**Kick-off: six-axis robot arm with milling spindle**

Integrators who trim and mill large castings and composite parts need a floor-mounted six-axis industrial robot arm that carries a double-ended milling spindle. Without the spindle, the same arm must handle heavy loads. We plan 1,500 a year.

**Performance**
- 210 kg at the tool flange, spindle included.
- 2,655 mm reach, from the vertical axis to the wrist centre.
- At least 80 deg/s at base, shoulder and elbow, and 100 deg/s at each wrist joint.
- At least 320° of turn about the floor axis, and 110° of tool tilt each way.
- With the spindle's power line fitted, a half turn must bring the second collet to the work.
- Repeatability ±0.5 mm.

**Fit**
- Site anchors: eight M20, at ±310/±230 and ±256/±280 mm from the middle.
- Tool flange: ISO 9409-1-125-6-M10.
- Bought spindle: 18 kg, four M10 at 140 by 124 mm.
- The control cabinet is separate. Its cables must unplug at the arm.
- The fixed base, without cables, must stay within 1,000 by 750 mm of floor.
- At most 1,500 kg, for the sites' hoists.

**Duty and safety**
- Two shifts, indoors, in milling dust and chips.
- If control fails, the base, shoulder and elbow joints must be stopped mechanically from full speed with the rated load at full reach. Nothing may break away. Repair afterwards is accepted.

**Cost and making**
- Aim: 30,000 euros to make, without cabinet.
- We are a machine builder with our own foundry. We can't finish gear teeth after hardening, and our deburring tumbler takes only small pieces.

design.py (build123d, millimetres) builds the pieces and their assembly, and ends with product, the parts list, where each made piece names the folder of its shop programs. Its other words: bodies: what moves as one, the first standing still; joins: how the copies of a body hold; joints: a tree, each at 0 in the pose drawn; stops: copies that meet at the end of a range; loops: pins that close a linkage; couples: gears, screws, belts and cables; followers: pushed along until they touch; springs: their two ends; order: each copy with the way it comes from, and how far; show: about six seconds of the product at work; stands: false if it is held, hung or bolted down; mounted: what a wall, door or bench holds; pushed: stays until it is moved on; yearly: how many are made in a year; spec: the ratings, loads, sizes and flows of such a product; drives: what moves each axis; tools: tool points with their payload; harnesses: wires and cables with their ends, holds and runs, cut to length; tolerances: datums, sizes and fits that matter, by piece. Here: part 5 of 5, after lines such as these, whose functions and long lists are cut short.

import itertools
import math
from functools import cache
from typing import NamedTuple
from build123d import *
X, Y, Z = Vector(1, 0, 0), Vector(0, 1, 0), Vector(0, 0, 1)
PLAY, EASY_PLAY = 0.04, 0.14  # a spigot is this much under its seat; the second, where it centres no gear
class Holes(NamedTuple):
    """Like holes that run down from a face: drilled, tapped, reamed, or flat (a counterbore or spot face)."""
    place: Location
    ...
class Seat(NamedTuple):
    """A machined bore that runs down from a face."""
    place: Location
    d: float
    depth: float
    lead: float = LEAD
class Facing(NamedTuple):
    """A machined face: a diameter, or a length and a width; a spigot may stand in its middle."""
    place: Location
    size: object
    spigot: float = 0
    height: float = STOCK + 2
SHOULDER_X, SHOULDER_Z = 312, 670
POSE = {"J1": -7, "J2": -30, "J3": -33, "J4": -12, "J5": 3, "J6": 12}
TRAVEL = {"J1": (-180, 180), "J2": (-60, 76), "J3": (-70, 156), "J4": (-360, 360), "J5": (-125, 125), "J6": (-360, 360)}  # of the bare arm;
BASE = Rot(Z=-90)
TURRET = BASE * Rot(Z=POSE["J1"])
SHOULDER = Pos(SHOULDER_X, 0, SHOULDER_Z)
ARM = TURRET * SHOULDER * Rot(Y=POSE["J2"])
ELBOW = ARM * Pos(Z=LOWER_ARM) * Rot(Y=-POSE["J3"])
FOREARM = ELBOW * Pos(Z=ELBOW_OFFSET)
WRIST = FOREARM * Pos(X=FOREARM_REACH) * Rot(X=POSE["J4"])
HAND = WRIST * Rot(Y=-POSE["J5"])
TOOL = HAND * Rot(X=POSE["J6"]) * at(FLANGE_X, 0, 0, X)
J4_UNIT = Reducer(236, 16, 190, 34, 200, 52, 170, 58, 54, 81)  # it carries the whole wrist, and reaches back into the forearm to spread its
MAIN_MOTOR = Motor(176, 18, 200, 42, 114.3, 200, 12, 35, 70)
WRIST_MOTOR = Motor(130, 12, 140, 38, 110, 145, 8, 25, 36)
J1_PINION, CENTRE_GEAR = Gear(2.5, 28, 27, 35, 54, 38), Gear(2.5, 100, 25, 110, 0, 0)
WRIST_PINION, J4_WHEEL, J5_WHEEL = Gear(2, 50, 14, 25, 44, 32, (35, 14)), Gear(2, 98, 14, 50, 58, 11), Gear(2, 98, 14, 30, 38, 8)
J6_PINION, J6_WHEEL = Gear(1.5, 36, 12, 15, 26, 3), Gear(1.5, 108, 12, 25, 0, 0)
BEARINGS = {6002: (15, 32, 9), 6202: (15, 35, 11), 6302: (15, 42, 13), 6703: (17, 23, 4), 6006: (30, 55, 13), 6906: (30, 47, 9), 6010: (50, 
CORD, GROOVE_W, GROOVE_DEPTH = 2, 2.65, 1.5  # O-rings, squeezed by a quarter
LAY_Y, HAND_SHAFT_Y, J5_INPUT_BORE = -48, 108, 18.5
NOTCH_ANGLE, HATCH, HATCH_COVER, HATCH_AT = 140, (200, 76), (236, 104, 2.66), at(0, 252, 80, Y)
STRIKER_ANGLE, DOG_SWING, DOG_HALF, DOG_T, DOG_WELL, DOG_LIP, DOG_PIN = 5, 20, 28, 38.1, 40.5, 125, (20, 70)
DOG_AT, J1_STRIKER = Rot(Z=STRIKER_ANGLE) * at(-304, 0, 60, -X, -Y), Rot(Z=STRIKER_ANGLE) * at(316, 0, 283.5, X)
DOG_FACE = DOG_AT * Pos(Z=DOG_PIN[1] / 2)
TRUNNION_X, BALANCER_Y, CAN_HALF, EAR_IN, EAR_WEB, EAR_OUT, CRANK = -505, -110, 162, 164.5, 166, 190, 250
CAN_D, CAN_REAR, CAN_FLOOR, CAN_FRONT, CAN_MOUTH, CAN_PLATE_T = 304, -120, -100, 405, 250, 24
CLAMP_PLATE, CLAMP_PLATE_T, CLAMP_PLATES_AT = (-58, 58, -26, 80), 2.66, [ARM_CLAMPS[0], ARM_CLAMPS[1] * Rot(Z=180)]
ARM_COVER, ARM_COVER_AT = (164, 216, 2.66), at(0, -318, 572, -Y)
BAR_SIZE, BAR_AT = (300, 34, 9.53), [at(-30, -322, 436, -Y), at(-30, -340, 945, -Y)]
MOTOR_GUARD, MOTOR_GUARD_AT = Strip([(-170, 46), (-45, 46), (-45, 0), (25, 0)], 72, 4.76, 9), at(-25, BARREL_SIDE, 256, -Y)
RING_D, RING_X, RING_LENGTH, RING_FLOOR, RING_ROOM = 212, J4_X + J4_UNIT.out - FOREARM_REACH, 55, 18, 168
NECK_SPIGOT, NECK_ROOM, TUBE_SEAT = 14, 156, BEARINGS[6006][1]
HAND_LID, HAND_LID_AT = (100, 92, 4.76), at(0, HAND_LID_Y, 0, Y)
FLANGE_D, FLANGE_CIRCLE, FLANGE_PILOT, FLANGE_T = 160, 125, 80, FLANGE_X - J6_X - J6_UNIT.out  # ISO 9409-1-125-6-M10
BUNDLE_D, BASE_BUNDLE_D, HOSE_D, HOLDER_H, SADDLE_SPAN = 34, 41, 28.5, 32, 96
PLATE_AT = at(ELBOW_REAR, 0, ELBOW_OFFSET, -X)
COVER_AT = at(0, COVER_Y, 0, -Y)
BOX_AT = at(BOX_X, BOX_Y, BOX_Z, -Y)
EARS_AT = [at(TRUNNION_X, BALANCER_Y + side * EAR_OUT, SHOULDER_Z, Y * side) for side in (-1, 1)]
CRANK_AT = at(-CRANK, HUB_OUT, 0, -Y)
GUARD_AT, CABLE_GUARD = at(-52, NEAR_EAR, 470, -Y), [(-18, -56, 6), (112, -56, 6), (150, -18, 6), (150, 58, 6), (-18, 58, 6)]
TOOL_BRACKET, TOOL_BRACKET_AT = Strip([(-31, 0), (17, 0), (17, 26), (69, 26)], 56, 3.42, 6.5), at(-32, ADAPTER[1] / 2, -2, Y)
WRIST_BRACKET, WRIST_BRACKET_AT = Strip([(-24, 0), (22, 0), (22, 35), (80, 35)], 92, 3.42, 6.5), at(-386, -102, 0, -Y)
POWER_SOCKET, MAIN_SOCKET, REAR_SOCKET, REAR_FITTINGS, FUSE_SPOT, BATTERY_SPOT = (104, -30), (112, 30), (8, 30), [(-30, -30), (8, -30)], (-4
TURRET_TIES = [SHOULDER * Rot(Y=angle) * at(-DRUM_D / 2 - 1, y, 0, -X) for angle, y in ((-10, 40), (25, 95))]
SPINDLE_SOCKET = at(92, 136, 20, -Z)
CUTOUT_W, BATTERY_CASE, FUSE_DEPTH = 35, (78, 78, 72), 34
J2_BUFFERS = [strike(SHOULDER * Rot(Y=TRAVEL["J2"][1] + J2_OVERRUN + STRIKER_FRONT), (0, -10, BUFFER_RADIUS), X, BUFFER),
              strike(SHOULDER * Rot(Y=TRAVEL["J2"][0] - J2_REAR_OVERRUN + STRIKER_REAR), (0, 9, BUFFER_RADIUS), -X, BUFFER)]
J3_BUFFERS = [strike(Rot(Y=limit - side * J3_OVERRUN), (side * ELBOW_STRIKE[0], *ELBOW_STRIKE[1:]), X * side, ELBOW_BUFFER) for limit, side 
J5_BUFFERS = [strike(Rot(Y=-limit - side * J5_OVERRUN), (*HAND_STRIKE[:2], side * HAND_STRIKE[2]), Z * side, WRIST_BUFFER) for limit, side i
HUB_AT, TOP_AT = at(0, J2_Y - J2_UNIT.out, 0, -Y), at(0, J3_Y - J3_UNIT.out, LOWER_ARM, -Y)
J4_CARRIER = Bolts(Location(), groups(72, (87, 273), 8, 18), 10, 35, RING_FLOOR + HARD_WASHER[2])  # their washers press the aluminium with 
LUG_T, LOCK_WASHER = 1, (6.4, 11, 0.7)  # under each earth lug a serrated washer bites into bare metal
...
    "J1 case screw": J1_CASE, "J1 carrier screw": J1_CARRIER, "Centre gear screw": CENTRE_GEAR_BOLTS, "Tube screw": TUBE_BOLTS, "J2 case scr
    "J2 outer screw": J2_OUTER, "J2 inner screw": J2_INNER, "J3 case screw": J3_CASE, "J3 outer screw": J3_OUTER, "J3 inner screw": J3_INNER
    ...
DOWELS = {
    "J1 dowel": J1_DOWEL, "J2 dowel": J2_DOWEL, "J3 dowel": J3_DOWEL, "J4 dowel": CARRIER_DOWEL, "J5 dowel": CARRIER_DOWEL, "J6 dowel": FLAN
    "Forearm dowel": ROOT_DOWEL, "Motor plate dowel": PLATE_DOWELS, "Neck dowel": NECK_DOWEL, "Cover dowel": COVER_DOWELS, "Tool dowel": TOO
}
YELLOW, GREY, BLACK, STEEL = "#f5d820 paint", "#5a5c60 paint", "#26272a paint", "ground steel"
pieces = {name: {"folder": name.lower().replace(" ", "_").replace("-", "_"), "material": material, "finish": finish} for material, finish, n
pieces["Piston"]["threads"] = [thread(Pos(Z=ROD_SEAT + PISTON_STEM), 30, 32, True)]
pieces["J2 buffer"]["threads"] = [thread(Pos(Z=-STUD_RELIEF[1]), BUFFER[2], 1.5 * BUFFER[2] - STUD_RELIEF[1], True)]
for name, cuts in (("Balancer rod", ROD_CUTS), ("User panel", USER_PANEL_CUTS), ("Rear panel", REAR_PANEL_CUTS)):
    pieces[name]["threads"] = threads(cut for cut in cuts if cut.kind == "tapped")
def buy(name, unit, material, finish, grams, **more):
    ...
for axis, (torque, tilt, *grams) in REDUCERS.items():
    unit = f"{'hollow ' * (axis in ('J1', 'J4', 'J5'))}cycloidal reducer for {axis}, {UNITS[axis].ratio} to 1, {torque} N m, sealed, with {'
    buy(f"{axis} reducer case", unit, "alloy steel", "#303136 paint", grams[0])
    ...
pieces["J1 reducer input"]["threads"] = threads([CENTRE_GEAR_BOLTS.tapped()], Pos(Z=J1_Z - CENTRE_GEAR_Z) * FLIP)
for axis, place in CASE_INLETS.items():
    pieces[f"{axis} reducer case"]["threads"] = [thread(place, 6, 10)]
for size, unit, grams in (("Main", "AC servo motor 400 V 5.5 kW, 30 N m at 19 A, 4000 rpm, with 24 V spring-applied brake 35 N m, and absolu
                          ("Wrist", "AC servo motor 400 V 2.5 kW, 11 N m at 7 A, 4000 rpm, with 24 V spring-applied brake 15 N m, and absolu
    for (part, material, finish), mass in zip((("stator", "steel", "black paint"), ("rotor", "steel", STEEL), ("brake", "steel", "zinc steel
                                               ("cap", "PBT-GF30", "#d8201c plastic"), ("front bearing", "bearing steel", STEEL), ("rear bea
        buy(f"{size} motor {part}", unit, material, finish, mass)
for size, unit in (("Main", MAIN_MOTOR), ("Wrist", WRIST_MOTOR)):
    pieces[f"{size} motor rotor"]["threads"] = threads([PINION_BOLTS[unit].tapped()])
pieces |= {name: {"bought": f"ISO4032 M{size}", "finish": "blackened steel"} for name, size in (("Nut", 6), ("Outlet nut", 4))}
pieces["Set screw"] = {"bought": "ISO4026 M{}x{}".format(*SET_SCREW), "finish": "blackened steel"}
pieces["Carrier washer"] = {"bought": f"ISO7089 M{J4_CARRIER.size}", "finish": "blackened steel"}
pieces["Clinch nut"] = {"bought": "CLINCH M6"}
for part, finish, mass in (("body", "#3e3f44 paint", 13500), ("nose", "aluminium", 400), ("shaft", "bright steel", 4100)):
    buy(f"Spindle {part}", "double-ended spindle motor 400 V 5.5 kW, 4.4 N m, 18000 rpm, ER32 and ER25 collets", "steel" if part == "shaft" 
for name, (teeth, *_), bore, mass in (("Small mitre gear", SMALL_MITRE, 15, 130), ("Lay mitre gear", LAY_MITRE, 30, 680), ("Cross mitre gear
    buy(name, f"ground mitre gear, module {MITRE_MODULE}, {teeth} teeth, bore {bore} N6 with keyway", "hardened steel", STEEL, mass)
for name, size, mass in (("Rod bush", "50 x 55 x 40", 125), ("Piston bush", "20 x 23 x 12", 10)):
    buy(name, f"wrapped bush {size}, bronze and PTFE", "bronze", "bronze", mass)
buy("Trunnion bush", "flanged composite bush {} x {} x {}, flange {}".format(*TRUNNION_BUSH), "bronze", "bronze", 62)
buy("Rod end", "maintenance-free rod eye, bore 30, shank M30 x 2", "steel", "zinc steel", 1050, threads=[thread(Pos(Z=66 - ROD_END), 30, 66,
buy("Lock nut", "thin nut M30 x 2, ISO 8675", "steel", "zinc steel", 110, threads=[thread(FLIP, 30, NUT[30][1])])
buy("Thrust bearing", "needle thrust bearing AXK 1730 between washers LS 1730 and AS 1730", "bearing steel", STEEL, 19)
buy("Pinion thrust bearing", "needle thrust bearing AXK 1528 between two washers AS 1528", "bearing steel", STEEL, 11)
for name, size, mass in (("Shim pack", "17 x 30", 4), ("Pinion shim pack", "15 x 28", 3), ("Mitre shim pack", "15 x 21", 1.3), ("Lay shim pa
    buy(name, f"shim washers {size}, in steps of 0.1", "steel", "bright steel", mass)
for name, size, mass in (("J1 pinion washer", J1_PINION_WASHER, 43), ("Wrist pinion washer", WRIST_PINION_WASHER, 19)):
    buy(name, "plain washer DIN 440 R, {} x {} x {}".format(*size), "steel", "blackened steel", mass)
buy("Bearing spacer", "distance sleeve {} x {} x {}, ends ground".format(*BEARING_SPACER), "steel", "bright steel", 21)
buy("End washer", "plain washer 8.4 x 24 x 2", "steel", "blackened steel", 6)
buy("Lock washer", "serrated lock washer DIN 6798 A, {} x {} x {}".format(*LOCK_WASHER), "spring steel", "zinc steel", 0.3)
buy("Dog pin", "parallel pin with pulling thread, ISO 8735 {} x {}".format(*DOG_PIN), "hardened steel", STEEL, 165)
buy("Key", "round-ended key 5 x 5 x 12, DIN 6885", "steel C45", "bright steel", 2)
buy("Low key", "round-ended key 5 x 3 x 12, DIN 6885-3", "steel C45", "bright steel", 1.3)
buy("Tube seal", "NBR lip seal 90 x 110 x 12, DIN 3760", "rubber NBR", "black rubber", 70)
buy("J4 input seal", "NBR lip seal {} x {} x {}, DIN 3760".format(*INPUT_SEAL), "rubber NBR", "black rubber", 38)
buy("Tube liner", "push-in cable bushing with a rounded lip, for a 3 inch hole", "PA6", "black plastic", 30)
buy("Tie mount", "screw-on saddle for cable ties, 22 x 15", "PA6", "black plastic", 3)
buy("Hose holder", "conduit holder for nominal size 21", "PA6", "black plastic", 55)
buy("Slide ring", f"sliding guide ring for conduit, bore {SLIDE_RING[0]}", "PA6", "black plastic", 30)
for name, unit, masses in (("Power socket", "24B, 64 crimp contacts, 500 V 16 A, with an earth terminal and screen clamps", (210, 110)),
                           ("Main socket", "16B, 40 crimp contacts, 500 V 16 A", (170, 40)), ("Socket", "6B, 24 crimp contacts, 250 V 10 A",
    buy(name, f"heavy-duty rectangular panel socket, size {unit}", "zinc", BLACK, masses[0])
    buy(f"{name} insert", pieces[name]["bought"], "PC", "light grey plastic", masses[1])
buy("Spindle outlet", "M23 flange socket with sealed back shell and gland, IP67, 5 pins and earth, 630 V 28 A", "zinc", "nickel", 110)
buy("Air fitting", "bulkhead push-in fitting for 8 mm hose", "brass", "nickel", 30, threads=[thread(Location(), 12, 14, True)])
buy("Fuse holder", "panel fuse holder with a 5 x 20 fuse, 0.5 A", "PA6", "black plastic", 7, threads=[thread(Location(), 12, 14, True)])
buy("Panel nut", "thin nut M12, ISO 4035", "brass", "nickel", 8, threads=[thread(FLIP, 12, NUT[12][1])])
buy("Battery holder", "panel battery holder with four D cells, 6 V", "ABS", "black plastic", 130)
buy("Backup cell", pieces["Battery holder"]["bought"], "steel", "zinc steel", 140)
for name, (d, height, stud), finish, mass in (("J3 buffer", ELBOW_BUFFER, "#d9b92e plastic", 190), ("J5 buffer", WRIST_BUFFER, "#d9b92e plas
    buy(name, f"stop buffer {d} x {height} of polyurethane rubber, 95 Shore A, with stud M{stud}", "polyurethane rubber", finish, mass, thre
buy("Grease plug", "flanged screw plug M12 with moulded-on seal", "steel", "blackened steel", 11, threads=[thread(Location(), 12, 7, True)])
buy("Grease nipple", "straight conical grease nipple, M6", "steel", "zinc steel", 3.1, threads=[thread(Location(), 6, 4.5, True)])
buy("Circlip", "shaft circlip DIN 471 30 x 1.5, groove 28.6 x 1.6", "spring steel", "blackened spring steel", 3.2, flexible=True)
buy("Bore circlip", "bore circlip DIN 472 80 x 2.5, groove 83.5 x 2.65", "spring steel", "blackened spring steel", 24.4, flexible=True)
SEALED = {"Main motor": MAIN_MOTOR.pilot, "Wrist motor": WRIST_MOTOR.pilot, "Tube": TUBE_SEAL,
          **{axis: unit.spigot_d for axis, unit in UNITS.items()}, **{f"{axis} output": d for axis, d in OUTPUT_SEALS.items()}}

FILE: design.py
pieces |= {f"{name} O-ring": {"bought": f"ORING {ring_bore(spigot)}x{CORD}"} for name, spigot in SEALED.items()}
pieces |= {f"Bearing {number} {side} ring": {"bought": f"BEARING {number}"} for number in (6002, 6202) for side in ("outer", "inner")}
for number, masses in ((6010, (190, 70)), (6006, (84, 32)), (6906, (34, 14)), (6302, (62, 20)), (6703, (2.8, 1.2))):
    for side, mass in zip(("outer", "inner"), masses):
        buy(f"Bearing {number} {side} ring", "sealed ball bearing {}, {} x {} x {}".format(number, *BEARINGS[number]), "bearing steel", STEEL, mass)
pieces |= {name: {"bought": f"ISO4762 M{bolts.size}x{bolts.length}", "finish": "blackened steel"} for name, bolts in SCREWS.items()}
pieces |= {name: {"bought": f"ISO2338 {dowels.d}x{dowels.length}"} for name, dowels in DOWELS.items()}

# ---------------------------------------------------------------- order of assembly, and the body that carries each copy
bodies = {"base": []}


def numbered(name, *numbers):
    return [f"{name}-{number}" for number in numbers]


def put(body, copies, frame=BASE, along=Z, travel=80, path=None):
    copies = [copies] if isinstance(copies, str) else copies
    if body:
        bodies.setdefault(body, []).extend(copies)
    return {"put": copies, "path": [way(frame, move) for move in path]} if path else {"put": copies, "from": way(frame, along), "travel": travel}


def together(first, *others):
    """A bought unit, whose parts ride on several bodies."""
    return {**first, "put": [copy for step in (first, *others) for copy in step["put"]]}


def bench(name, steps, *move, **more):
    return [{"group": name, "steps": steps}, put(None, f"@{name}", *move, **more)]


def screws(body, name, frame, batch=0, room=20):
    bolts, count = SCREWS[name], len(SCREWS[name].spots)
    return put(body, numbered(name, *range(batch * count + 1, (batch + 1) * count + 1)), frame * bolts.place, Z, bolts.length + room)


def waisted_screws(body, name, frame):
    """A ring of screws behind a waist: the upper ones come in from above, the others from below."""
    bolts = SCREWS[name]
    return [put(body, [f"{name}-{n}" for n, (x, y) in enumerate(bolts.spots, 1) if y * side > 0], frame * bolts.place, path=[Z * (bolts.length + 5), Y * side * 160]) for side in (1, -1)]

def dowels(body, name, frame, along=Z):
    return put(body, numbered(name, *range(1, len(DOWELS[name].spots) + 1)), frame * DOWELS[name].place, along, 40)


def bearing(size, number, housing, shaft_body, *move, **more):
    return together(put(housing, f"Bearing {size} outer ring-{number}", *move, **more), put(shaft_body, f"Bearing {size} inner ring-{number}"))


def reducer(axis, case_body, carrier_body, input_body):
    """It lies on the anvil with the back of its carrier while the dowel is pressed in, so that no force passes its bearings."""
    carried = [f"{axis} reducer carrier-1", *numbered(f"{axis} main bearing", 1, 2), *numbered(f"{axis} cycloid disc", 1, 2)]
    return [together(put(carrier_body, carried), put(case_body, f"{axis} reducer case-1"), put(input_body, f"{axis} reducer input-1")), put(carrier_body, f"{axis} dowel-1", OUTPUTS[axis], Z, 40),
            put(case_body, f"{axis} O-ring-1", CASES[axis], -Z, 120), put(carrier_body, f"{axis} output O-ring-1", CASES[axis])]


def motor_part(axis, part):
    return f"{'Main' if axis in MAIN_AXES else 'Wrist'} motor {part}-{list(MOTORS).index(axis) % 3 + 1}"


def motor(axis, body, pinion=None, travel=200):
    steps = [together(put(body, [motor_part(axis, part) for part in ("stator", "brake", "encoder", "cap", "front bearing", "rear bearing")]), put("J6 shaft" if axis == "J6" else f"{axis} rotor", motor_part(axis, "rotor"))),
             put(body, motor_part(axis, "O-ring"), MOTORS[axis])]
    if pinion:
        name, number = pinion.split("-")
        steps += [put(f"{axis} rotor", pinion, MOTORS[axis]), *fixed(f"{axis} rotor", f"{name} washer-{number}", MOTORS[axis], f"{name} screw", batch=int(number) - 1)]
    return [*bench(f"{axis} motor", steps, MOTORS[axis], -Z, travel), screws(body, motor_part(axis, "screw")[:-2], MOTORS[axis], list(MOTORS).index(axis) % 3, travel)]


def fixed(body, copy, frame, screw, screw_frame=None, batch=0):
    """A piece that is laid on its face and screwed down."""
    return [put(body, copy, frame, Z, 120), screws(body, screw, screw_frame or frame, batch)]


def sockets(body, name, frame, *numbers):
    return [step for n in numbers for step in fixed(body, [f"{name}-{n}", f"{name} insert-{n}"], frame, f"{name} screw", batch=n - 1)]


def grease_ports(room):
    n = list(GREASED).index(room)
    return [put(links[room][0], f"Grease {name}-{n + 1}", places[n], Z, 30) for name, places, links in (("nipple", NIPPLES, FED), ("plug", PLUGS, GREASED))]


pedestal = [
    put("base", "Base-1"), put("stop dog", "Stop dog-1", travel=100), *[put("base", copy, BASE * DOG_FACE, Z, 220) for copy in ("Dog pin-1", "End washer-2")], screws("base", "Keeper screw", BASE)]
swing = [  # built upside down
    put("turret", "Turret-1"),
    *bench("J1 drive", [*reducer("J1", "turret", "base", "centre gear"), *fixed("centre gear", "Centre gear-1", CENTRE_GEAR_AT, "Centre gear screw")], BASE, -Z, 150),
    screws("turret", "J1 case screw", TURRET),
    *bench("pedestal", pedestal, BASE, -Z, 200), screws("base", "J1 carrier screw", BASE),
    *bench("cable tube", [put("base", "Cable tube-1"), put("base", "Tube O-ring-1", travel=280)], BASE, -Z, 420), screws("base", "Tube screw", BASE), put("turret", "Tube seal-1"),
    put("base", "Tube liner-1", BASE, -Z), put("base", "Tube liner-2")]
SPRINGS = ("Outer", "Middle", "Inner")
balancer = [  # closed under a press, with the plate led by a draw bar in the rod's thread; neighbouring springs are wound opposite ways
    put("balancer", "Balancer can-1"), put("balancer", "Guide bar-1", CAN, Z, 520), put("balancer", "End washer-1", CAN, -Z), screws("balancer", "Guide screw", CAN),
    *[put("balancer", f"Trunnion bush-{n}", CAN * place) for n, place in enumerate(CAN_BOSSES, 1)],
    *bench("piston", [put("rod", "Piston-1"), put("rod", "Piston bush-1", CAN, -Z), put("rod", "Balancer rod-1", CAN), put("rod", "Set screw-1", CAN * ROD_LOCK.place)], CAN, Z, 520),
    *[put("balancer", f"{name} spring-1", CAN, Z, 620) for name in SPRINGS[::-1]],
    *bench("end plate", [put("balancer", "Balancer plate-1"), put("balancer", "Rod bush-1", CAN)], CAN, Z, 240), screws("balancer", "Can screw", CAN),
    *bench("rod end", [put("rod", "Rod end-1"), put("rod", "Lock nut-1", CAN, -Z)], CAN)]
elbow = [
    put("elbow", "Elbow housing-1"), *[put("elbow", f"J3 buffer-{n}", ELBOW, path=[Plane(place).z_dir * 16, Y * -90]) for n, place in enumerate(J3_BUFFERS, 1)],
    *bench("J3 drive", reducer("J3", "elbow", "lower arm", "J3 rotor"), ELBOW, -Y, 120), screws("elbow", "J3 case screw", ELBOW)]
lay_tube = [
    put("lay tube", "Lay tube-1"), bearing(6006, 3, "wrist", "lay tube", WRIST, X), put("lay tube", "Lay shim pack-1", WRIST, X), bearing(6006, 2, "wrist", "lay tube", WRIST, -X),
    put("lay tube", numbered("Low key", 4, 5), LAY_TUBE_AXIS, X), put("lay tube", "Tube gear-2", WRIST, -X)]
lay_shaft = [
    put("lay shaft", "Lay shaft-1"), *[put("lay shaft", copy, WRIST, -X) for copy in ("Thrust bearing-2", "Shim pack-2")],
    put("lay shaft", "Key-2", LAY_ROD_AXIS, X), put("lay shaft", "Rod gear-2", WRIST, -X), bearing(6002, 2, "wrist", "lay shaft", WRIST, -X)]
cross_shaft = [
    put("cross shaft", "Cross shaft-1"), put("cross shaft", "Mitre shim pack-5", WRIST, -Y), put("cross shaft", "Key-4", CROSS_AXIS, X),
    *[put("cross shaft", copy, WRIST, -Y) for copy in ("Cross mitre gear-1", "Mitre shim pack-4")], bearing(6002, 3, "wrist", "cross shaft", WRIST, -Y)]
pinion_shaft = [
    put("pinion shaft", "Pinion shaft-1"), bearing(6002, 5, "hand", "pinion shaft", HAND, -X), put("pinion shaft", "Mitre shim pack-3", HAND, -X), bearing(6202, 1, "hand", "pinion shaft", HAND, X),
    put("pinion shaft", numbered("Key", 6, 7), HAND_AXIS, X), *[put("pinion shaft", copy, HAND, X) for copy in ("J6 pinion-1", "Pinion shim pack-1", "Pinion thrust bearing-1")]]
wrist = [  # each shaft stands on the press's anvil with its far end, so that no fit is made through a bearing's balls
    put("wrist", "Wrist body-1"), *[put("wrist", f"J5 buffer-{n}", WRIST * place) for n, place in enumerate(J5_BUFFERS, 1)], *bench("lay tube", lay_tube, WRIST, -X, 360),
    put("lay tube", "Lay mitre gear-1", WRIST, path=[X * 50, Y * -160]), *bench("lay shaft", lay_shaft, WRIST, -X, 400),
    bearing(6302, 1, "lay tube", "lay shaft", WRIST, path=[X * 45, Y * -140]), put("lay shaft", "Mitre shim pack-1", WRIST, path=[X * 30, Y * -140]),
    put("lay shaft", "Key-3", LAY_ROD_AXIS, path=[X * 3.5, Z * 25, X * 90]), put("lay shaft", "Small mitre gear-1", WRIST, path=[X * 30, Y * -140]),
    *bench("J5 drive", reducer("J5", "wrist", "hand", "J5 input"), WRIST, Y, 140), screws("wrist", "J5 case screw", CASES["J5"]), *grease_ports("J5"),
    *bench("cross shaft", cross_shaft, WRIST, -Y, 240), bearing(6002, 4, "hand", "cross shaft", HAND, Y),
    put("hand", "Tilting housing-1", HAND, Y, 260), screws("hand", "J5 carrier screw", OUTPUTS["J5"]),
    put("cross shaft", "Mitre shim pack-2", HAND, Y), put("cross shaft", "Key-5", CROSS_AXIS, path=[X * 3.3, Z * 80]), put("hand mitre", "Small mitre gear-2", HAND, Y),
    dowels("wrist", "Cover dowel", WRIST), *fixed("wrist", "Wrist cover-1", WRIST * COVER_AT, "Wrist cover screw", WRIST), put("wrist", numbered("Grease plug", 10, 11, 12), WRIST, -Y),
    put("pinion shaft", "Small mitre gear-3", HAND, Y), *bench("pinion shaft", pinion_shaft, HAND, X, 170),
    *fixed("hand", "Mitre lid-1", HAND * HAND_LID_AT, "Mitre lid screw", HAND), *grease_ports("hand"),
    dowels("hand", "J6 case dowel", HAND), *fixed("hand", "Gear plate-1", HAND * HAND_FACE, "Gear plate screw", HAND),
    *bench("J6 drive", [*reducer("J6", "hand", "flange", "J6 input"), put("J6 input", "J6 gear-1", HAND, -X)], HAND, X), screws("hand", "J6 case screw", HAND), *grease_ports("J6"),
    *fixed("flange", "Tool flange-1", TOOL, "Flange screw")]
j5_shaft = [
    put("J5 shaft", "J5 shaft-1"), bearing(6006, 1, "wrist", "J5 shaft", ELBOW, X), put("J5 shaft", numbered("Low key", 2, 3), ELBOW, Y), put("J5 shaft", "Tube gear-1", ELBOW, X)]
j6_shaft = [
    put("J6 shaft", "J6 shaft-1"), bearing(6703, 2, "J5 shaft", "J6 shaft", ELBOW, X, 300),
    *[put("J6 shaft", copy, ELBOW, X) for copy in ("Thrust bearing-1", "Shim pack-1")], put("J6 shaft", "Key-1", ELBOW, Y), put("J6 shaft", "Rod gear-1", ELBOW, X),
    bearing(6002, 1, "wrist", "J6 shaft", ELBOW, X), put("J6 shaft", "Bearing spacer-1", ELBOW, X), bearing(6002, 6, "wrist", "J6 shaft", ELBOW, X)]
base_clamp = [put("base", "Clamp carrier-1"), *fixed("base", "Base clamp-1", J1_CLAMPS[0], "Clamp screw", batch=4)]
swing_clamp = [put("turret", "Swing bracket-1"), *fixed("turret", "Base clamp-2", J1_CLAMPS[1], "Clamp screw", batch=5)]
elbow_clamp = [put("elbow", "Elbow bracket-1"), *fixed("elbow", "Harness clamp-4", CLAMPS[3], "Clamp screw", batch=3), put("elbow", numbered("Nut", 3, 4), NUTS[2])]
tool_holder = [put("flange", "Tool bracket-1"), *fixed("flange", "Hose holder-7", HOLDERS[6], "Holder screw", batch=6), put("flange", numbered("Nut", 1, 2), NUTS[0])]
rear_panel = [
    put("base", "Rear panel-1"), put("base", [*numbered("Air fitting", 1, 2), "Fuse holder-1"], REAR_FACE), put("base", numbered("Panel nut", 1, 2, 5), REAR_FACE, -Z),
    *[step for name in ("Power socket", "Main socket", "Socket") for step in sockets("base", name, REAR_FACE, 1)],
    *fixed("base", ["Battery holder-1", *numbered("Backup cell", 1, 2, 3, 4)], REAR_FACE, "Battery holder screw")]
user_panel = [
    put("elbow", "User panel-1"), put("elbow", numbered("Air fitting", 3, 4), USER_FACE), put("elbow", numbered("Panel nut", 3, 4), USER_FACE, -Z), *sockets("elbow", "Socket", USER_FACE, 2, 3, 4)]
HOLDER_BODIES = ("turret", "lower arm", "lower arm", "elbow", "elbow", "base")
order = [
    *bench("swing", swing, BASE, Z, 300),
    *[put("turret", f"J2 buffer-{n}", TURRET * place) for n, place in enumerate(J2_BUFFERS, 1)],  # screwed home by hand, with thread lock
    *grease_ports("J1"), *motor("J1", "turret", "J1 pinion-1"),
    *bench("J2 drive", reducer("J2", "turret", "lower arm", "J2 rotor"), TURRET, -Y, 200), screws("turret", "J2 case screw", TURRET),
    *bench("balancer", balancer, BASE, Z, 600), *[step for n, ear in enumerate(EARS_AT) for step in fixed("turret", f"Trunnion pin-{n + 1}", TURRET * ear, "Pin screw", batch=n)],
    put("lower arm", "Lower arm-1", ARM, -Y, 300), screws("lower arm", "J2 inner screw", ARM), screws("lower arm", "J2 outer screw", ARM), *grease_ports("J2"), *motor("J2", "turret"),
    put("lower arm", "Crank pin-1", ARM, -Y, 180),  # it goes in with the arm upright and the piston jacked off the can's floor
    screws("lower arm", "Pin screw", ARM * CRANK_AT, 2), put("lower arm", "Circlip-1", TURRET, path=[Y * 12, X * -70, Z * 600]),
    *bench("elbow", elbow, ELBOW, Y, 300), screws("lower arm", "J3 inner screw", ARM), screws("lower arm", "J3 outer screw", ARM), *motor("J3", "elbow", travel=360),
    put("J4 shaft", "J4 shaft-1", ELBOW, X, 420), bearing(6010, 1, "elbow", "J4 shaft", ELBOW, -X), put("elbow", "Bore circlip-1", ELBOW, -X), put("J4 shaft", "Low key-1", ELBOW, path=[Y * 10, X * -60]),
    put("J4 shaft", "J4 gear-1", ELBOW, -X), dowels("elbow", "Forearm dowel", FOREARM), put("elbow", "Forearm-1", ELBOW, X, 620), *waisted_screws("elbow", "Forearm screw", FOREARM),
    put("elbow", "J4 input seal-1", ELBOW, X), *bench("J4 drive", reducer("J4", "elbow", "wrist", "J4 shaft"), ELBOW, X), screws("elbow", "J4 case screw", CASES["J4"]),
    put("wrist", "Gear ring-1", OUTPUTS["J4"], Z, 120),
    *fixed("wrist", numbered("Carrier washer", *range(1, len(J4_CARRIER.spots) + 1)), OUTPUTS["J4"], "J4 carrier screw"),
    *bench("J5 shaft", j5_shaft, ELBOW, X, 1120),
    put("J5 gear", "J5 gear-1", ELBOW, -X), bearing(6906, 1, "elbow", "J5 shaft", ELBOW, -X),  # drawn on by a bar through the tube, as J4's are
    *bench("J6 shaft", j6_shaft, ELBOW, X, 1160), bearing(6703, 1, "J5 shaft", "J6 shaft", ELBOW, -X, 300),  # a long sleeve presses on its inner ring
    dowels("wrist", "Neck dowel", WRIST), *bench("wrist", wrist, ELBOW, X, 200), *waisted_screws("wrist", "Neck screw", WRIST),
    dowels("elbow", "Motor plate dowel", ELBOW), *fixed("elbow", "Motor plate-1", ELBOW * PLATE_AT, "Motor plate screw", ELBOW),
    *motor("J4", "elbow", "Wrist pinion-1"), *motor("J5", "elbow", "Wrist pinion-2"), *motor("J6", "elbow"),
    *[step for room in ("J3", "gear case", "J4", "gear ring") for step in grease_ports(room)],
    dowels("flange", "Tool dowel", TOOL), *fixed("flange", "Spindle adapter-1", TOOL, "Adapter screw"),
    together(put("flange", ["Spindle body-1", "Spindle nose-1"], TOOL), put("spindle", "Spindle shaft-1")), screws("flange", "Spindle screw", TOOL),
    *bench("box", [put("base", "Connector box-1"), put("base", numbered("Clinch nut", 1, 2), BASE, path=[Y * 10, Z * 120])], BASE * BOX_AT, Z, 120), screws("base", "Box screw", BASE), *fixed("base", "Lock washer-2", EARTH_FACES[1], "Box earth screw", BASE),
    *[step for n, place in enumerate(BOX_OUTLETS) for step in fixed("base", f"Spindle outlet-{n + 1}", BASE * BOX_AT * place, "Outlet screw", batch=n)],
    put("base", numbered("Outlet nut", 1, 2, 3, 4), BASE, X), put("base", numbered("Outlet nut", 5, 6, 7, 8), BASE, -X),
    *fixed("elbow", "Motor guard-1", ELBOW * MOTOR_GUARD_AT, "Motor guard screw", ELBOW),
    *[step for n, place in enumerate(TIES) for step in fixed("turret" if n < len(TURRET_TIES) else "elbow", f"Tie mount-{n + 1}", place, "Tie mount screw", batch=n)], put("base", "Lock washer-1", EARTH_FACES[0], Z, 30), screws("base", "Earth screw", BASE),
    *bench("base clamp", base_clamp, BASE, path=[Z * -10, X * -165, Z * 32, X * -140]), screws("base", "Clamp carrier screw", BASE, room=280),
    *bench("swing clamp", swing_clamp, TURRET, Y, 120), screws("turret", "Swing bracket screw", TURRET),
    *bench("rear panel", rear_panel, REAR_FACE), screws("base", "Rear panel screw", BASE), *fixed("base", "Hatch cover-1", BASE * HATCH_AT, "Hatch screw", BASE),
    *bench("user panel", user_panel, USER_FACE), screws("elbow", "User panel screw", ELBOW),
    *[step for n, place in enumerate(CLAMP_PLATES_AT) for step in fixed("lower arm", f"Clamp plate-{n + 1}", ARM * place, "Clamp plate screw", batch=n)],
    put("turret", "Harness clamp-1", TURRET, path=[Z * 48, Y * -300]), screws("turret", "Clamp screw", CLAMPS[0]),
    *[step for n in (1, 2) for step in fixed("lower arm", f"Harness clamp-{n + 1}", CLAMPS[n], "Clamp screw", batch=n)],
    *bench("elbow clamp", elbow_clamp, ELBOW, Z, 160), screws("elbow", "Elbow bracket screw", ELBOW, room=140),
    *fixed("turret", "Cable guard-1", TURRET * GUARD_AT, "Cable guard screw", TURRET), *fixed("lower arm", "Arm cover-1", ARM * ARM_COVER_AT, "Arm cover screw", ARM),
    *[step for n, place in enumerate(BAR_AT) for step in fixed("lower arm", f"Stand-off bar-{n + 1}", ARM * place, "Bar screw", batch=n)],
    *fixed("wrist", "Wrist bracket-1", WRIST * WRIST_BRACKET_AT, "Wrist bracket screw", WRIST), *fixed("wrist", "Slide ring-1", WRIST * WRIST_BRACKET_AT, "Slide ring screw"),
    put("wrist", numbered("Nut", 5, 6), WRIST, path=[Y * 10, X * 60]),
    *[step for n, body in enumerate(HOLDER_BODIES) for step in fixed(body, f"Hose holder-{n + 1}", HOLDERS[n], "Holder screw", batch=n)],
    *bench("tool holder", tool_holder, TOOL * TOOL_BRACKET_AT, Z, 120), screws("flange", "Tool bracket screw", TOOL), *fixed("base", "Box lid-1", BASE * BOX_AT, "Box lid screw", BASE)]

# A shaft or housing, and what is pressed onto it or into it. Gears, but for the motors' pinions and the screwed centre gear, are pressed on and keyed;
# dowels, bushes, liners and lip seals are sold oversize and drawn at their nominal size
PRESSED = {
    "J6 reducer input-1": ["J6 gear-1"],
    "J4 shaft-1": ["J4 gear-1", "Bearing 6010 inner ring-1"],
    "J5 shaft-1": ["Tube gear-1", "Bearing 6906 inner ring-1", "Bearing 6006 inner ring-1"],
    "J6 shaft-1": ["Rod gear-1", "Bearing 6002 inner ring-1", "Bearing 6002 inner ring-6", *numbered("Bearing 6703 inner ring", 1, 2)],
    "Lay tube-1": ["Tube gear-2", "Lay mitre gear-1", *numbered("Bearing 6006 inner ring", 2, 3)],
    "Lay shaft-1": ["Rod gear-2", "Small mitre gear-1", "Bearing 6002 inner ring-2", "Bearing 6302 inner ring-1"],
    "Cross shaft-1": ["Cross mitre gear-1", *numbered("Bearing 6002 inner ring", 3, 4)],
    "Pinion shaft-1": ["Small mitre gear-3", "J6 pinion-1", "Bearing 6002 inner ring-5", "Bearing 6202 inner ring-1"],
    "Base-1": ["Dog pin-1"], "Turret-1": ["Tube seal-1"], "Balancer can-1": numbered("Trunnion bush", 1, 2), "Balancer plate-1": ["Rod bush-1"], "Piston-1": ["Piston bush-1"],
    "Elbow housing-1": ["Bearing 6010 outer ring-1", "Forearm dowel-1", *numbered("Motor plate dowel", 1, 2)], "Gear ring-1": ["Neck dowel-1"],
    "Cable tube-1": numbered("Tube liner", 1, 2), "Forearm-1": ["J4 input seal-1"], "Tilting housing-1": numbered("J6 case dowel", 1, 2), "Connector box-1": numbered("Clinch nut", 1, 2),
    "Wrist body-1": numbered("Cover dowel", 1, 2), "Tool flange-1": ["Tool dowel-1"], **{f"{axis} reducer carrier-1": [f"{axis} dowel-1"] for axis in UNITS}}


# ---------------------------------------------------------------- joints and drives
def hinge(name, on, frame, axis, moves=None):
    travel = {"range": [limit - POSE[name] for limit in TRAVEL[name]], "after": {other: 0 for other in TRAVEL if other != name}} if name in TRAVEL else {}
    return {"name": name, "type": "hinge", "on": on, "moves": moves or name, "at": point(frame), "axis": way(frame, axis), **travel}


def couple(follows, drive, ratio, *between):
    return {"follows": follows, "drive": drive, "ratio": ratio, "between": between}


def reduced(follows, axis, sign):
    return {**couple(follows, axis, sign * UNITS[axis].ratio, f"{axis} reducer input-1", f"{axis} reducer carrier-1"), "unit": True}


PULLS = [(SHOULDER * Rot(Y=angle) * Pos(-CRANK, BALANCER_Y)).position - TRUNNION for angle in range(TRAVEL["J2"][0], TRAVEL["J2"][1] + 1)]
SWINGS = [math.degrees(math.atan2(PULL.Z, PULL.X) - math.atan2(pull.Z, pull.X)) for pull in PULLS]
STROKES = [pull.length - PULL.length for pull in PULLS]
joints = [
    hinge("J1", "base", BASE, Z, "turret"), hinge("J2", "turret", ARM * HUB_AT, -Z, "lower arm"), hinge("J3", "lower arm", ARM * TOP_AT, Z, "elbow"),
    hinge("J4", "elbow", CASES["J4"], Z, "wrist"), hinge("J5", "wrist", WRIST, -Y, "hand"), hinge("J6", "hand", TOOL, Z, "flange"),
    hinge("centre gear", "turret", CENTRE_GEAR_AT, Z), hinge("J1 rotor", "turret", MOTORS["J1"], -Z), hinge("J2 rotor", "turret", MOTORS["J2"], -Z),
    *[hinge(f"{axis} rotor", "elbow", MOTORS[axis], Z) for axis in ("J3", "J4", "J5")],
    hinge("J4 shaft", "elbow", J4_WHEEL_AT, -Z), hinge("J5 shaft", "wrist", J5_TRANSFER_AT, Z), hinge("J6 shaft", "wrist", J6_TRANSFER_AT, -Z),
    hinge("lay shaft", "wrist", LAY_ROD_AXIS * Pos(Z=REAR_PLANE), Z), hinge("lay tube", "wrist", LAY_TUBE_AXIS * Pos(Z=FRONT_PLANE), Z), hinge("J5 input", "wrist", WRIST, Y),
    hinge("cross shaft", "wrist", WRIST, Y), hinge("pinion shaft", "hand", HAND_AXIS * Pos(Z=SMALL_BACK), Z), hinge("J6 input", "hand", CASES["J6"], Z),
    hinge("hand mitre", "hand", HAND * Pos(Y=HAND_SHAFT_Y - SMALL_BACK), Y), hinge("J5 gear", "elbow", J5_WHEEL_AT, Z),
    {**hinge("stop dog", "base", BASE * DOG_AT, -Z), "range": [0, 2 * DOG_SWING]}, hinge("spindle", "flange", SPINDLE * SPINDLE_AT, Z), {**hinge("balancer", "turret", CAN, Y), "range": [min(SWINGS), max(SWINGS)]},
    {**hinge("rod", "balancer", CAN * Pos(Z=CAN_FRONT), Z), "type": "slide", "range": [min(STROKES), max(STROKES)]}]
couples = [
    reduced("centre gear", "J1", -1), couple("J1 rotor", "centre gear", -CENTRE_GEAR.teeth / J1_PINION.teeth, "J1 pinion-1", "Centre gear-1"),
    reduced("J2 rotor", "J2", 1), reduced("J3 rotor", "J3", -1),
    reduced("J4 shaft", "J4", 1), couple("J4 rotor", "J4 shaft", -J4_WHEEL.teeth / WRIST_PINION.teeth, "Wrist pinion-1", "J4 gear-1"),
    reduced("J5 input", "J5", -1), couple("lay shaft", "J5 input", 1, "Small mitre gear-1", "J5 reducer input-1"), couple("J5 shaft", "lay shaft", -1, "Tube gear-1", "Rod gear-2"),
    couple("J5 rotor", "J5 gear", -J5_WHEEL.teeth / WRIST_PINION.teeth, "Wrist pinion-2", "J5 gear-1"),
    reduced("J6 input", "J6", 1), couple("pinion shaft", "J6 input", -J6_WHEEL.teeth / J6_PINION.teeth, "J6 pinion-1", "J6 gear-1"),
    couple("hand mitre", "pinion shaft", 1, "Small mitre gear-2", "Small mitre gear-3"), couple("lay tube", "cross shaft", -1, "Lay mitre gear-1", "Cross mitre gear-1"),
    couple("J6 shaft", "lay tube", -1, "Rod gear-1", "Tube gear-2")]
# At full reach with 210 kg, J2 bears up to 10100 N m, of which the balancer leaves 5600 N m at most to its drive; J3 bears 4650.
RATINGS = {"J1": (4400, 11000, 95), "J2": (5850, 14000, 90), "J3": (4800, 10000, 95), "J4": (1333, 3000, 120), "J5": (1333, 3000, 120), "J6": (706, 1700, 190)}
drives = [{"joint": axis, "by": [motor_part(axis, "stator"), motor_part(axis, "rotor")], "rated": rated, "peak": peak, "speed": speed, "brake": True} for axis, (rated, peak, speed) in RATINGS.items()]
drives[4]["with"], drives[5]["with"] = "J4", "J5"  # the J6 motor turns with J4 as well
drives.append({"joint": "spindle", "by": ["Spindle body-1", "Spindle shaft-1"], "rated": 4.4, "peak": 8, "speed": 108000})

# ---------------------------------------------------------------- wiring inside the covers
# The cabinet (380 V three-phase, 15 kVA) holds the amplifiers, the spindle inverter and the two-channel stop circuit,
# whose contactors take the power off all drives and brakes. Its cables plug into the rear panel and the connector box.
#   400 V, 19 A each   amplifiers 1 to 3     motors J1 to J3, with earth           two 4 x 1.5 screened each, side by side, on contacts of 16 A
#   24 V, 1.2 A each   brake outputs 1 to 3  their spring-applied brakes           2 x 0.5
#   400 V, 7 A each    amplifiers 4 to 6     motors J4 to J6, with earth           6 x 1 screened
#   24 V, 1.2 A each   brake outputs 4 to 6  their spring-applied brakes           a pair in the motor's cable
#   5 V, 0.15 A each   encoder inputs        six absolute encoders, serial data    three pairs of 0.34, screened, with a drain wire
#   6 V                four D cells          encoder counts while switched off     a 0.5 A fuse, two splices, and the third pair of each encoder's cable
#   earth              cabinet               earth screw in the base               4 mm2, from the power socket's earth terminal
#   24 V, 1 A          tool in- and outputs  three sockets of the user panel       8 x 0.25 screened each
#   6 bar              shop air              two fittings of the user panel        8 mm hose each
#   400 V, 11 A        spindle inverter      spindle, with earth                   4 x 2.5 screened, in the dress pack
#   2.5 V              thermistor relay      spindle winding's thermistor          2 x 0.5 from the front outlet, in the dress pack
# Every line is a jacketed robot cable with a plug and gland of its own; screens end on the plugs' shells, and motor cores are insulated with ETFE.
# J1 twists them by 250 degrees a metre on the 0.72 m along its axis. The thickest, 7.5 across, bears 267; one 4 x 4 for a main motor would bear 203.
ends, wires, cables = {}, [], []
POWER_PINS = {"U": (1, "brown"), "V": (2, "black"), "PE": (3, "green-yellow"), "W": (6, "grey")}  # M23 with 5 pins and earth: the third place is the leading earth contact
PAIR_PINS = {"+": (4, "red"), "-": (5, "blue")}
ENCODER_CORES = [("+5V", "red"), ("0V", "black"), ("data +", "white"), ("data -", "blue"), ("screen", "grey")]
BACKUP_PINS = {"+6V": (6, "pink"), "0V": (7, "brown")}


def end(on, by, frame, z=0, out=Z, **more):
    return {"on": on, "by": by, "at": point(frame, z=z), "out": way(frame, out), **more}


def hold(by, frame, z, how="by"):
    return {how: by, "at": point(frame, z=z), "along": way(frame, Y)}


def led(frame, *spots):
    return [point(frame, *spot) for spot in spots]


def sleeved(*via):
    return {"via": list(via), "cover": "sleeve"}


def conduit(*via, colour=""):
    return {"via": list(via), "cover": f"{colour}conduit 21"}


for n, name in enumerate(("power", "signal", "user", "tool 1", "tool 2", "tool 3")):
    socket, pins, amps = [("Power socket-1", 65, 16), ("Main socket-1", 40, 16), (f"Socket-{n - 1}", 24, 10)][min(n, 2)]  # pin 65 is the earth terminal
    ends[name] = end("User panel-1" if n > 2 else "Rear panel-1", f"heavy-duty {pins}", SOCKETS[n], -14, -Z, drawn=socket, amps=amps, fitted_in_place=True, keyed="coding pins")
for net, z in (("+6V", 104), ("0V", 118)):
    ends[f"{net} splice"] = {"by": "splice", "at": point(BASE, -385, 30, z), "along": way(BASE, Y)}
ends["jackets"] = {"by": "strip", "at": point(BASE, -350, 112, 70), "along": way(BASE, X)}
contacts = itertools.count(1)
for n, axis in enumerate(MOTORS):
    for name, (place, d) in motor_sockets(MAIN_MOTOR if axis in MAIN_AXES else WRIST_MOTOR).items():
        ends[f"{axis} {name}"] = end(motor_part(axis, "stator"), {"encoder": "M12 8", "brake": "M12 2"}.get(name, "M23 6"), MOTORS[axis] * place, keyed="insert turned for each socket")
    phases = [(net, pin, colour, (19 / 2 if axis in MAIN_AXES else 7) * (net != "PE")) for net, (pin, colour) in POWER_PINS.items()]
    brake = [(net, k if axis in MAIN_AXES else pin, colour, 1.2) for k, (net, (pin, colour)) in enumerate(PAIR_PINS.items(), 1)]
    feeds = [("motor A", "4x1.5 screened ETFE", phases), ("motor B", "4x1.5 screened ETFE", phases), ("brake", "2x0.5", brake)] if axis in MAIN_AXES else [("motor", "6x1 screened ETFE", phases + brake)]
    cables += [{"kind": f"{kind} robot cable", "from": "power", "to": f"{axis} {name}",
                "cores": [[f"{axis} {'brake' if net in PAIR_PINS else name} {net}", str(next(contacts)), str(pin), *core] for net, pin, *core in cores]} for name, kind, cores in feeds]
    signals = [[f"{axis} {net}", str(5 * n + k), str(k), colour, 0.15 * (k < 3)] for k, (net, colour) in enumerate(ENCODER_CORES, 1)]
    backup = [[net, str(25 + 2 * n + pin), str(pin), colour, 0.002] for net, (pin, colour) in BACKUP_PINS.items()]
    cables.append({"kind": "7x0.34 screened robot cable", "from": "jackets", "to": f"{axis} encoder", "cores": signals + backup})
    wires += [[net, f"{net} splice.1" if net in BACKUP_PINS else f"signal.{core}", f"jackets.{core}", f"0.34 mm2 {colour} flex", amps] for net, core, _, colour, amps in signals + backup]
cables += [{"kind": "8x0.25 screened robot cable", "from": "user", "to": f"tool {n + 1}",
            "cores": [[f"tool {8 * n + k}", str(8 * n + k), str(k), colour, 1] for k, colour in enumerate("white brown violet orange grey pink blue red".split(), 1)]} for n in range(3)]
for n in (1, 2):
    ends[f"air in {n}"], ends[f"air out {n}"] = (end(f"Air fitting-{k}", "fitting", FITTINGS[k - 1], -20, -Z) for k in (n, n + 2))
    cables.append({"kind": "PU hose", "d": 8, "from": f"air in {n}", "to": f"air out {n}"})
for name, x in (("cells +", -9), ("cells -", 9)):
    ends[name] = end("Battery holder-1", "lead", REAR_FACE * Pos(*BATTERY_SPOT) * Pos(x, x), 8 - BATTERY_CASE[2], -Z)
ends["fuse"] = end("Fuse holder-1", "solder", FUSE, -FUSE_DEPTH, -Z, row=way(REAR_FACE, X), pitch=5)
ends["earth"] = end("Earth screw-1", "ring M6", EARTH_FACES[0], LOCK_WASHER[2], -Y, row=way(BASE * DOG_FACE))


def tails(axis, start, length, *spots):
    """A motor's cables, each to its plug."""
    return [[start, length, *spots, name] for name in ends if name.startswith(axis)]

arm_harness = {
    "name": "Arm", "after": "Earth screw-1", "ends": ends, "cables": cables,
    "wires": [*wires, ["cells +", "cells +.1", "fuse.2", "AWG22 red", 0.01], ["+6V", "fuse.1", "+6V splice.1", "AWG22 red", 0.01], ["0V", "cells -.1", "0V splice.1", "AWG22 black", 0.01],
              ["PE", "power.65", "earth.1", "4 mm2 green-yellow"]],
    "holds": {**{name: hold(f"Base clamp-{n + 1}", J1_CLAMPS[n], BASE_BUNDLE_D / 2) for n, name in enumerate(("base", "swing"))},
              **{name: hold(f"Harness clamp-{n + 1}", CLAMPS[n], BUNDLE_D / 2) for n, name in enumerate(("deck", "arm low", "arm high", "elbow"))},
              **{name: hold(f"Tie mount-{n + 1}", TIES[n], z, "tie") for n, (name, z) in enumerate((("drum", 27), ("drum top", 30), ("gear case", 24.5), ("flank", 18.5)))},
              "hatch": {"at": point(ELBOW, 162, -104, 150), "along": way(ELBOW)}},
    "runs": [{"via": ["power", 275, "base"], "cover": "ties"}, ["signal", 140, "jackets", 120, "base"], ["user", 282, "base"],
             ["air in 1", 305, "base"], ["air in 2", 285, "base"], ["cells +", 115, "fuse"], ["power", 182, "earth"],
             ["fuse", 110, "+6V splice", 110, "jackets"], ["cells -", 150, "0V splice", 120, "jackets"],
             sleeved("base", 1048, *led(BASE, (-90, 62, 40), (0, 0, 150), (0, 0, 390)), "swing", 520, *led(TURRET, (8, 42, 965), (85, 120, 995), (135, 115, 905)), "drum top", 175, "drum",
                     415, *led(TURRET, (40, -60, 450), (15, -165, 425)), "deck",
                     840, *led(TURRET, (150, -292, 430), (235, -345, 540), (225, -325, 780)), "arm low",
                     555, *led(ARM, (0, -288, 470), (0, -290, 680)), "arm high", 810, *led(ARM, (-50, -400, 1010), (-47, -430, 1140)), *led(ELBOW, (48, -370, 240)), "elbow"),
             *tails("J1", "drum top", 310, *led(TURRET, (10, 150, 700))), *tails("J2", "drum top", 505, *led(TURRET, (75, 190, 680), (130, 370, 670))),
             sleeved("elbow", 340, *led(ELBOW, (90, -111, 305), (10, -92, 360), (-50, -25, 385)), "gear case", 450, *led(ELBOW, (-200, 70, 370), (-130, 140, 335)), "flank"),
             *tails("J3", "flank", 405, *led(ELBOW, (90, 205, 110))), *tails("J4", "gear case", 720, *led(ELBOW, (-380, -20, 320), (-430, -60, 80))),
             *tails("J5", "gear case", 600, *led(ELBOW, (-390, 90, 290))), *tails("J6", "gear case", 570, *led(ELBOW, (-180, 10, 395), (-400, 65, 345))),
             sleeved("elbow", 205, *led(ELBOW, (135, -104, 250)), "hatch"),
             *[["hatch", length, *led(ELBOW, (135, -70, 60)), name] for name, length in (("tool 1", 230), ("tool 2", 285), ("tool 3", 265), ("air out 1", 295), ("air out 2", 340))]]}
dress_pack = {
    "name": "Dress pack", "after": "Slide ring screw-2",
    "ends": {**{name: end("Connector box-1", "M23 6", BASE * BOX_AT * BOX_OUTLETS[n], -40, -Z, drawn=f"Spindle outlet-{n + 1}", fitted_in_place=True, keyed="insert turned")
                for n, name in enumerate(("inverter", "relay"))}, "spindle": end("Spindle body-1", "M23 6", SPINDLE * SPINDLE_SOCKET, exit=way(TOOL, -X)),
             "box earth": end("Box earth screw-1", "ring M6", EARTH_FACES[1], LOCK_WASHER[2], X, row=way(BASE * BOX_AT))},
    "wires": [["PE", "relay.3", "box earth.1", "2.5 mm2 green-yellow"]],
    "holds": {name: hold(f"Hose holder-{n + 1}", HOLDERS[n], HOLDER_H) for n, name in enumerate(("ear", "low bar", "high bar", "elbow", "forearm", "box", "tool"))},
    "runs": [["inverter", 43, "box"], ["relay", 385, *led(BASE, (42, -280, 125), (-60, -285, 145), (-100, -285, 120)), "box"], ["relay", 110, "box earth"], ["tool", 59, "spindle"],
             conduit("box", 1380, *led(BASE, (60, -310, 20), (200, -355, 24), (380, -410, 50), (480, -440, 130), (405, -420, 195), (230, -385, 220),
                                       (50, -358, 240), (-93, -335, 306)), "ear", colour="orange "),
             conduit("ear", 990, *led(TURRET, (-77, -335, 515), (33, -325, 571), (150, -280, 625), (190, -265, 720), (150, -300, 850)), "low bar", 530, *led(ARM, (-128, -378, 700)), "high bar",
                     1400, *led(ARM, (-195, -400, 1060), (-243, -450, 1234), (-207, -470, 1351)), *led(ELBOW, (-262, -400, 276), (-170, -300, 355), (-94, -190, 385), (60, -40, 405)), "elbow",
                     680, *led(ELBOW, (262, 5, 425), (280, 25, 500), (320, 50, 560), (380, 45, 520), (410, 20, 420), (490, 0, 355)), "forearm",
                     2020, *led(ELBOW, (720, 15, 365), (810, 100, 385), (770, 200, 400), (660, 180, 415), (630, 40, 430), (680, -110, 370), (760, -170, 270)),
                     *led(WRIST, (-460, -176, 0), (-380, -176, 0), (-330, -176, 0), (-270, -176, 0), (-146, -170, 45), (10, -150, 98), (160, -95, 135)), "tool")],
    "cables": [{"kind": "4x2.5 screened robot cable", "from": "inverter", "to": "spindle",
                "cores": [[f"spindle {net}", str(pin), str(pin), colour, 11 * (net != "PE")] for net, (pin, colour) in POWER_PINS.items()]},
               {"kind": "2x0.5 robot cable", "from": "relay", "to": "spindle",
                "cores": [[f"spindle thermistor {net}", str(pin), str(pin), colour, 0.01] for net, (pin, colour) in PAIR_PINS.items()]}]}

# ---------------------------------------------------------------- tolerances, work cycle and ratings
HOUSINGS = {"Base": BASE_CUTS, "Turret": TURRET_CUTS, "Lower arm": ARM_CUTS, "Elbow housing": ELBOW_CUTS, "Motor plate": PLATE_CUTS, "Forearm": FOREARM_CUTS, "Gear ring": RING_CUTS,
            "Wrist body": WRIST_CUTS, "Wrist cover": COVER_CUTS, "Tilting housing": HAND_CUTS, "Balancer can": CAN_CUTS, "Balancer plate": CAN_PLATE_CUTS, "Gear plate": GEAR_PLATE_CUTS, "Tool flange": FLANGE_CUTS}
GEARED = ("Turret", "Elbow housing", "Motor plate", "Gear ring", "Wrist body", "Wrist cover", "Tilting housing", "Gear plate")
CENTRES, WIDE_CENTRES = {"position": 0.05}, {"position": 0.1}  # the seats of housings that carry gears, and those over 180 or in the two largest: a mesh loses 0.09 at most of its 0.15 to 0.25 of backlash
SHOULDER_CENTRES = {"position": 0.15}  # the seats of J2 and of the trunnions lie 500 and more from J1's, and no mesh spans that: mastering takes up the offset
ELBOW_DOWEL_CENTRES = {"position": 0.06}  # what a reamer holds in a housing of this size


def centring(name, cut):
    """The position that a seat or a dowel hole is held to. A single dowel in the elbow only clocks the forearm, and has room in it."""
    if isinstance(cut, Holes):
        return CENTRES if name != "Elbow housing" else WIDE_CENTRES if cut.spots is ROOT_DOWEL.spots else ELBOW_DOWEL_CENTRES
    if name not in GEARED:
        return {}
    if name == "Turret" and round(cut.place.position.Z) == SHOULDER_Z:
        return SHOULDER_CENTRES
    return WIDE_CENTRES if cut.d > 180 or name in GEARED[:2] else CENTRES


def fit(place, z, d, size, **more):
    return {"at": point(place, z=z), "d": d, "size": size, "ra": 1.6, **more}


tolerances = {name: {"general": "ISO 2768-mK",  # seats over 100 are milled, gauged and brought to size by the cutter's D offset
                     "features": [*[fit(cut.place, -2 if cut.lead else 5 - cut.depth, cut.d, "H7", **centring(name, cut))
                                    for cut in cuts if isinstance(cut, Seat) and (cut.lead or cut is WEB_SEAT)],
                                  *[fit(cut.place, 2, cut.spigot, "h7") for cut in cuts if isinstance(cut, Facing) and cut.spigot > 100],
                                  *[{"at": point(cut.place, x, y, -2), "d": cut.d, **centring(name, cut)}
                                    for cut in cuts if isinstance(cut, Holes) and cut.kind == "reamed" and (len(cut.spots) == 2 or name in GEARED) for x, y in cut.spots]]}
              for name, cuts in HOUSINGS.items()}
tolerances["Gear ring"]["features"] += [fit(Location(), z, d, "H7", **CENTRES) for z, d in ((-2, J4_UNIT.out_d), (RING_FLOOR - 4, TUBE_SEAT), (RING_LENGTH - 4, RING_ROOM))]
tolerances["J5 shaft"] = {"general": "ISO 2768-mK", "features": [fit(Location(), x - J5_SHAFT.start, J5_SHAFT.mouth, "H7") for x in STEADIES]}
tolerances["Tool flange"]["features"] += [fit(Location(), -4, FLANGE_D, "h8"), fit(Location(), -FLANGE_T - 1, 60 - PLAY, "h7"), fit(Pos(*TOOL_DOWEL.spots[0]), -2, TOOL_DOWEL.d, "H7", **CENTRES)]  # ISO 9409-1
CYCLE = [  # J1 to J6 and seconds: down to the work, a cut across it, up with the wrist turning over, the other collet down, and home; the collets are empty and turn slowly
    (-30, 25, -5, 0, 30, 0, 1.4), (25, 42, 20, 0, 22, 0, 1.4), (25, 20, 15, 60, 50, 100, 1), (-10, 30, 0, 0, 30, 180, 1.2), (*POSE.values(), 1.5)]

product = {
    "name": "Six-axis industrial robot arm with milling spindle", "yearly": 1500, "pieces": pieces, "bodies": bodies,
    "joins": [[copy, host, "press"] for host, copies in PRESSED.items() for copy in copies], "joints": joints, "couples": couples, "drives": drives,
    "loops": [{"between": ["rod", "lower arm"], "at": point(CAN, z=PULL.length), "axis": way(CAN, Y)},
              {"between": ["J5 gear", "J5 shaft"], "at": point(LONG_AXIS, J5_WHEEL.bore / 2, 0, J5_SHAFT.keys[0]), "axis": way(LONG_AXIS)},
              {"between": ["cross shaft", "hand mitre"], "at": point(CROSS_AXIS, CROSS_SHAFT.seat(CROSS_SHAFT.keys[1]) / 2, 0, CROSS_SHAFT.keys[1]), "axis": way(CROSS_AXIS)}],
    "followers": [{"joint": "stop dog", "between": ["Stop dog-1", "Turret-1"], "pushed": True}],
    "stops": [{"joint": "stop dog", "at": angle, "between": ["Stop dog-1", "Base-1"]} for angle in (0, 2 * DOG_SWING)],
    "springs": [{"copy": f"{name} spring-1", "from": ["balancer", point(CAN, z=front)], "to": ["rod", point(CAN, z=rear)]} for name, (rear, front) in zip(SPRINGS, SPRING_SEATS)],
    "tools": [{"on": "Tool flange-1", "at": point(TOOL), "payload_kg": 210}],  # the spindle and its adapter are a part of this payload
    "order": order, "harnesses": [arm_harness, dress_pack], "stands": False, "mounted": ["Base-1"],  # on eight M20 anchors of the site
    "show": [{"move": {**{axis: angle - POSE[axis] for axis, angle in zip(POSE, angles)}, "spindle": 1080 * n}, "seconds": seconds} for n, (*angles, seconds) in enumerate(CYCLE, 1)],
    "tolerances": tolerances, "spec": {"mates": [["Tool flange-1", f"PCD {FLANGE_CIRCLE}"]], "grams": 1265000},
}
